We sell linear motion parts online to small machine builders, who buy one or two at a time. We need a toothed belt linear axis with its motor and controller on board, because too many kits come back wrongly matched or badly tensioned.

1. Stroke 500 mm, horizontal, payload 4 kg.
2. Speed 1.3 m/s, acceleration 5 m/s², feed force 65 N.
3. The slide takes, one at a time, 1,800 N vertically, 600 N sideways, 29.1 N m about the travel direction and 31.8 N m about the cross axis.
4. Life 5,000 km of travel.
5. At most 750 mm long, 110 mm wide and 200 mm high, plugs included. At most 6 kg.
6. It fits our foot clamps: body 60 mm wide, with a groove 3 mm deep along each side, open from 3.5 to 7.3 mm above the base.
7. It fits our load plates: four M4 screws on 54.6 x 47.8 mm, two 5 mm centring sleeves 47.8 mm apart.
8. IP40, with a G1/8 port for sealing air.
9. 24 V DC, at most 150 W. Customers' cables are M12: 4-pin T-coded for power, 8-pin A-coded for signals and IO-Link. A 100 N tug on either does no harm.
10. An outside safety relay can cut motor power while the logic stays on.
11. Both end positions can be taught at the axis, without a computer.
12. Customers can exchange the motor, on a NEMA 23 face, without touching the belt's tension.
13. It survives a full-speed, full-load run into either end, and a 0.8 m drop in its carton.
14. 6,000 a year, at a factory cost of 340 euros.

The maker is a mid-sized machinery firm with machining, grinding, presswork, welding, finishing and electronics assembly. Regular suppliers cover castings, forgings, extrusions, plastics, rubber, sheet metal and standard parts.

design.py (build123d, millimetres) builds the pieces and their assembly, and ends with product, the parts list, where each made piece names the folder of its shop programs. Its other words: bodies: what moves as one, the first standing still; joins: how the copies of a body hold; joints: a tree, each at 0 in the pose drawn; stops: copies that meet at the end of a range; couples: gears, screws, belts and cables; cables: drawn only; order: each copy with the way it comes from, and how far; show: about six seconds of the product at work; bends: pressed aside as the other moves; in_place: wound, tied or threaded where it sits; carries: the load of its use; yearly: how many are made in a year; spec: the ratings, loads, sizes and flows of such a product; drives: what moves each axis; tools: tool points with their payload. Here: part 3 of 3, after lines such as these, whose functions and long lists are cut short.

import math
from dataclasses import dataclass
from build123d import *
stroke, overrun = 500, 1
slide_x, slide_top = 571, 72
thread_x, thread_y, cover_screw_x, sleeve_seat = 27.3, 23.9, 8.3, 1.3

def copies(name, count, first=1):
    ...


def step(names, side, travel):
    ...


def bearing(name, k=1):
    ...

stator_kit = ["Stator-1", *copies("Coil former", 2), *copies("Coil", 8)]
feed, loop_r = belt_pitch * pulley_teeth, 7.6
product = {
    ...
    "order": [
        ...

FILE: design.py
        {"group": "motor", "steps": [
            {"put": ["Motor flange-1"]},
            step(stator_kit, "+Z", 15),
            {"group": "rotor", "steps": [{"put": ["Motor shaft-1"]}, step("Rotor-1", "+Z", 50), step(bearing("Motor"), "-Z", 35), step(bearing("Motor", 2), "+Z", 20), step("Encoder magnet-1", "+Z", 6)]},
            step("@rotor", "+Z", 75), step("Wave washer-1", "+Z", 12), step("Lead grommet-1", "-Y", 10), step("Rear shield-1", "+Z", 25),
            {"group": "encoder", "steps": [{"put": ["Encoder board-1"]}, step("Encoder socket-1", "+Z", 6), step("Encoder plug-1", "-Y", 8)]},
            step("@encoder", "+Z", 15), step(copies("Encoder screw", 2), "+Z", 20),
            step("Motor lid-1", "+Z", 10), step(copies("Tie screw", 4), "+Z", 80),
            step("Controller body-1", "-Y", 10), step(copies("Controller screw", 4), "-Y", 28), step("Cable bush-1", "-Y", 28), step(copies("Thermal pad", 2), "-Y", 20),
            {"group": "power stage", "steps": [{"put": ["Power board-1"]}, step(["Motor socket-1", "Stacking header-1"], "-Y", 12), step("Motor plug-1", "+Z", 8)]},
            step("@power stage", "-Y", 20), step(copies("Standoff", 3), "-Y", 22), step("Key strip-1", "-Y", 10),
            {"group": "logic", "steps": [
                {"put": ["Logic board-1"]}, step(["Stacking socket-1", "Encoder socket-2", *copies("Key switch", 3)], "+Y", 8), step("Encoder plug-2", "+Y", 8),
                step(["Power plug-1", "Power plug shell-1"], "-Y", 8), step(["Logic plug-1", "Logic plug shell-1"], "-Y", 8)]},
            step("@logic", "-Y", 15), step(copies("Board screw", 3), "-Y", 28),
            {"group": "lid", "steps": [{"put": ["Controller lid-1"]}, step("Light guide-1", "+Y", 10)]},
            step("@lid", "-Y", 30), step([*copies("Short lid screw", 2), *copies("Long lid screw", 2)], "-Y", 32), step(copies("Plug nut", 2), "-Y", 16),
            step("Motor hub-1", "-Z", 25), step("Hub screw-2", "+X", 40)]},
        step("@motor", "+Z", 35), step(copies("Motor bolt", 4), "+Z", 85),
    ],
    "show": [{"move": {"slide": -stroke}, "seconds": 1.6}, {"move": {"slide": 0}, "seconds": 1.4}, {"move": {"slide": -stroke / 2}, "seconds": 1},
             {"move": {"slide": -stroke}, "seconds": 1}, {"move": {"slide": 0}, "seconds": 1.2}],
    "spec": {"grams": 5255, "volts": 24, "watts": 135, "ip": 40,
             "work": [{"drive": "motor", "by": "motor", "out": "slide", "travel": feed, "newtons": 65, "rated": 1100}],
             "loads": [{"on": "Slide-1", "newtons": 600, "way": [0, 1, 0], "at": [slide_x, 0, slide_top]},
                       {"on": "Slide-1", "newtons": 1220, "way": [0, 0, -1], "at": [slide_x + thread_x, thread_y, slide_top]},
                       {"on": "Slide-1", "newtons": 1000, "way": [1, 0, 0], "at": [slide_x, thread_y, slide_top]}],  # the payload's knock on a buffer
             "mates": [["End cap-1", "G1/8"], ["Motor flange-1", "NEMA 23"]]},
}
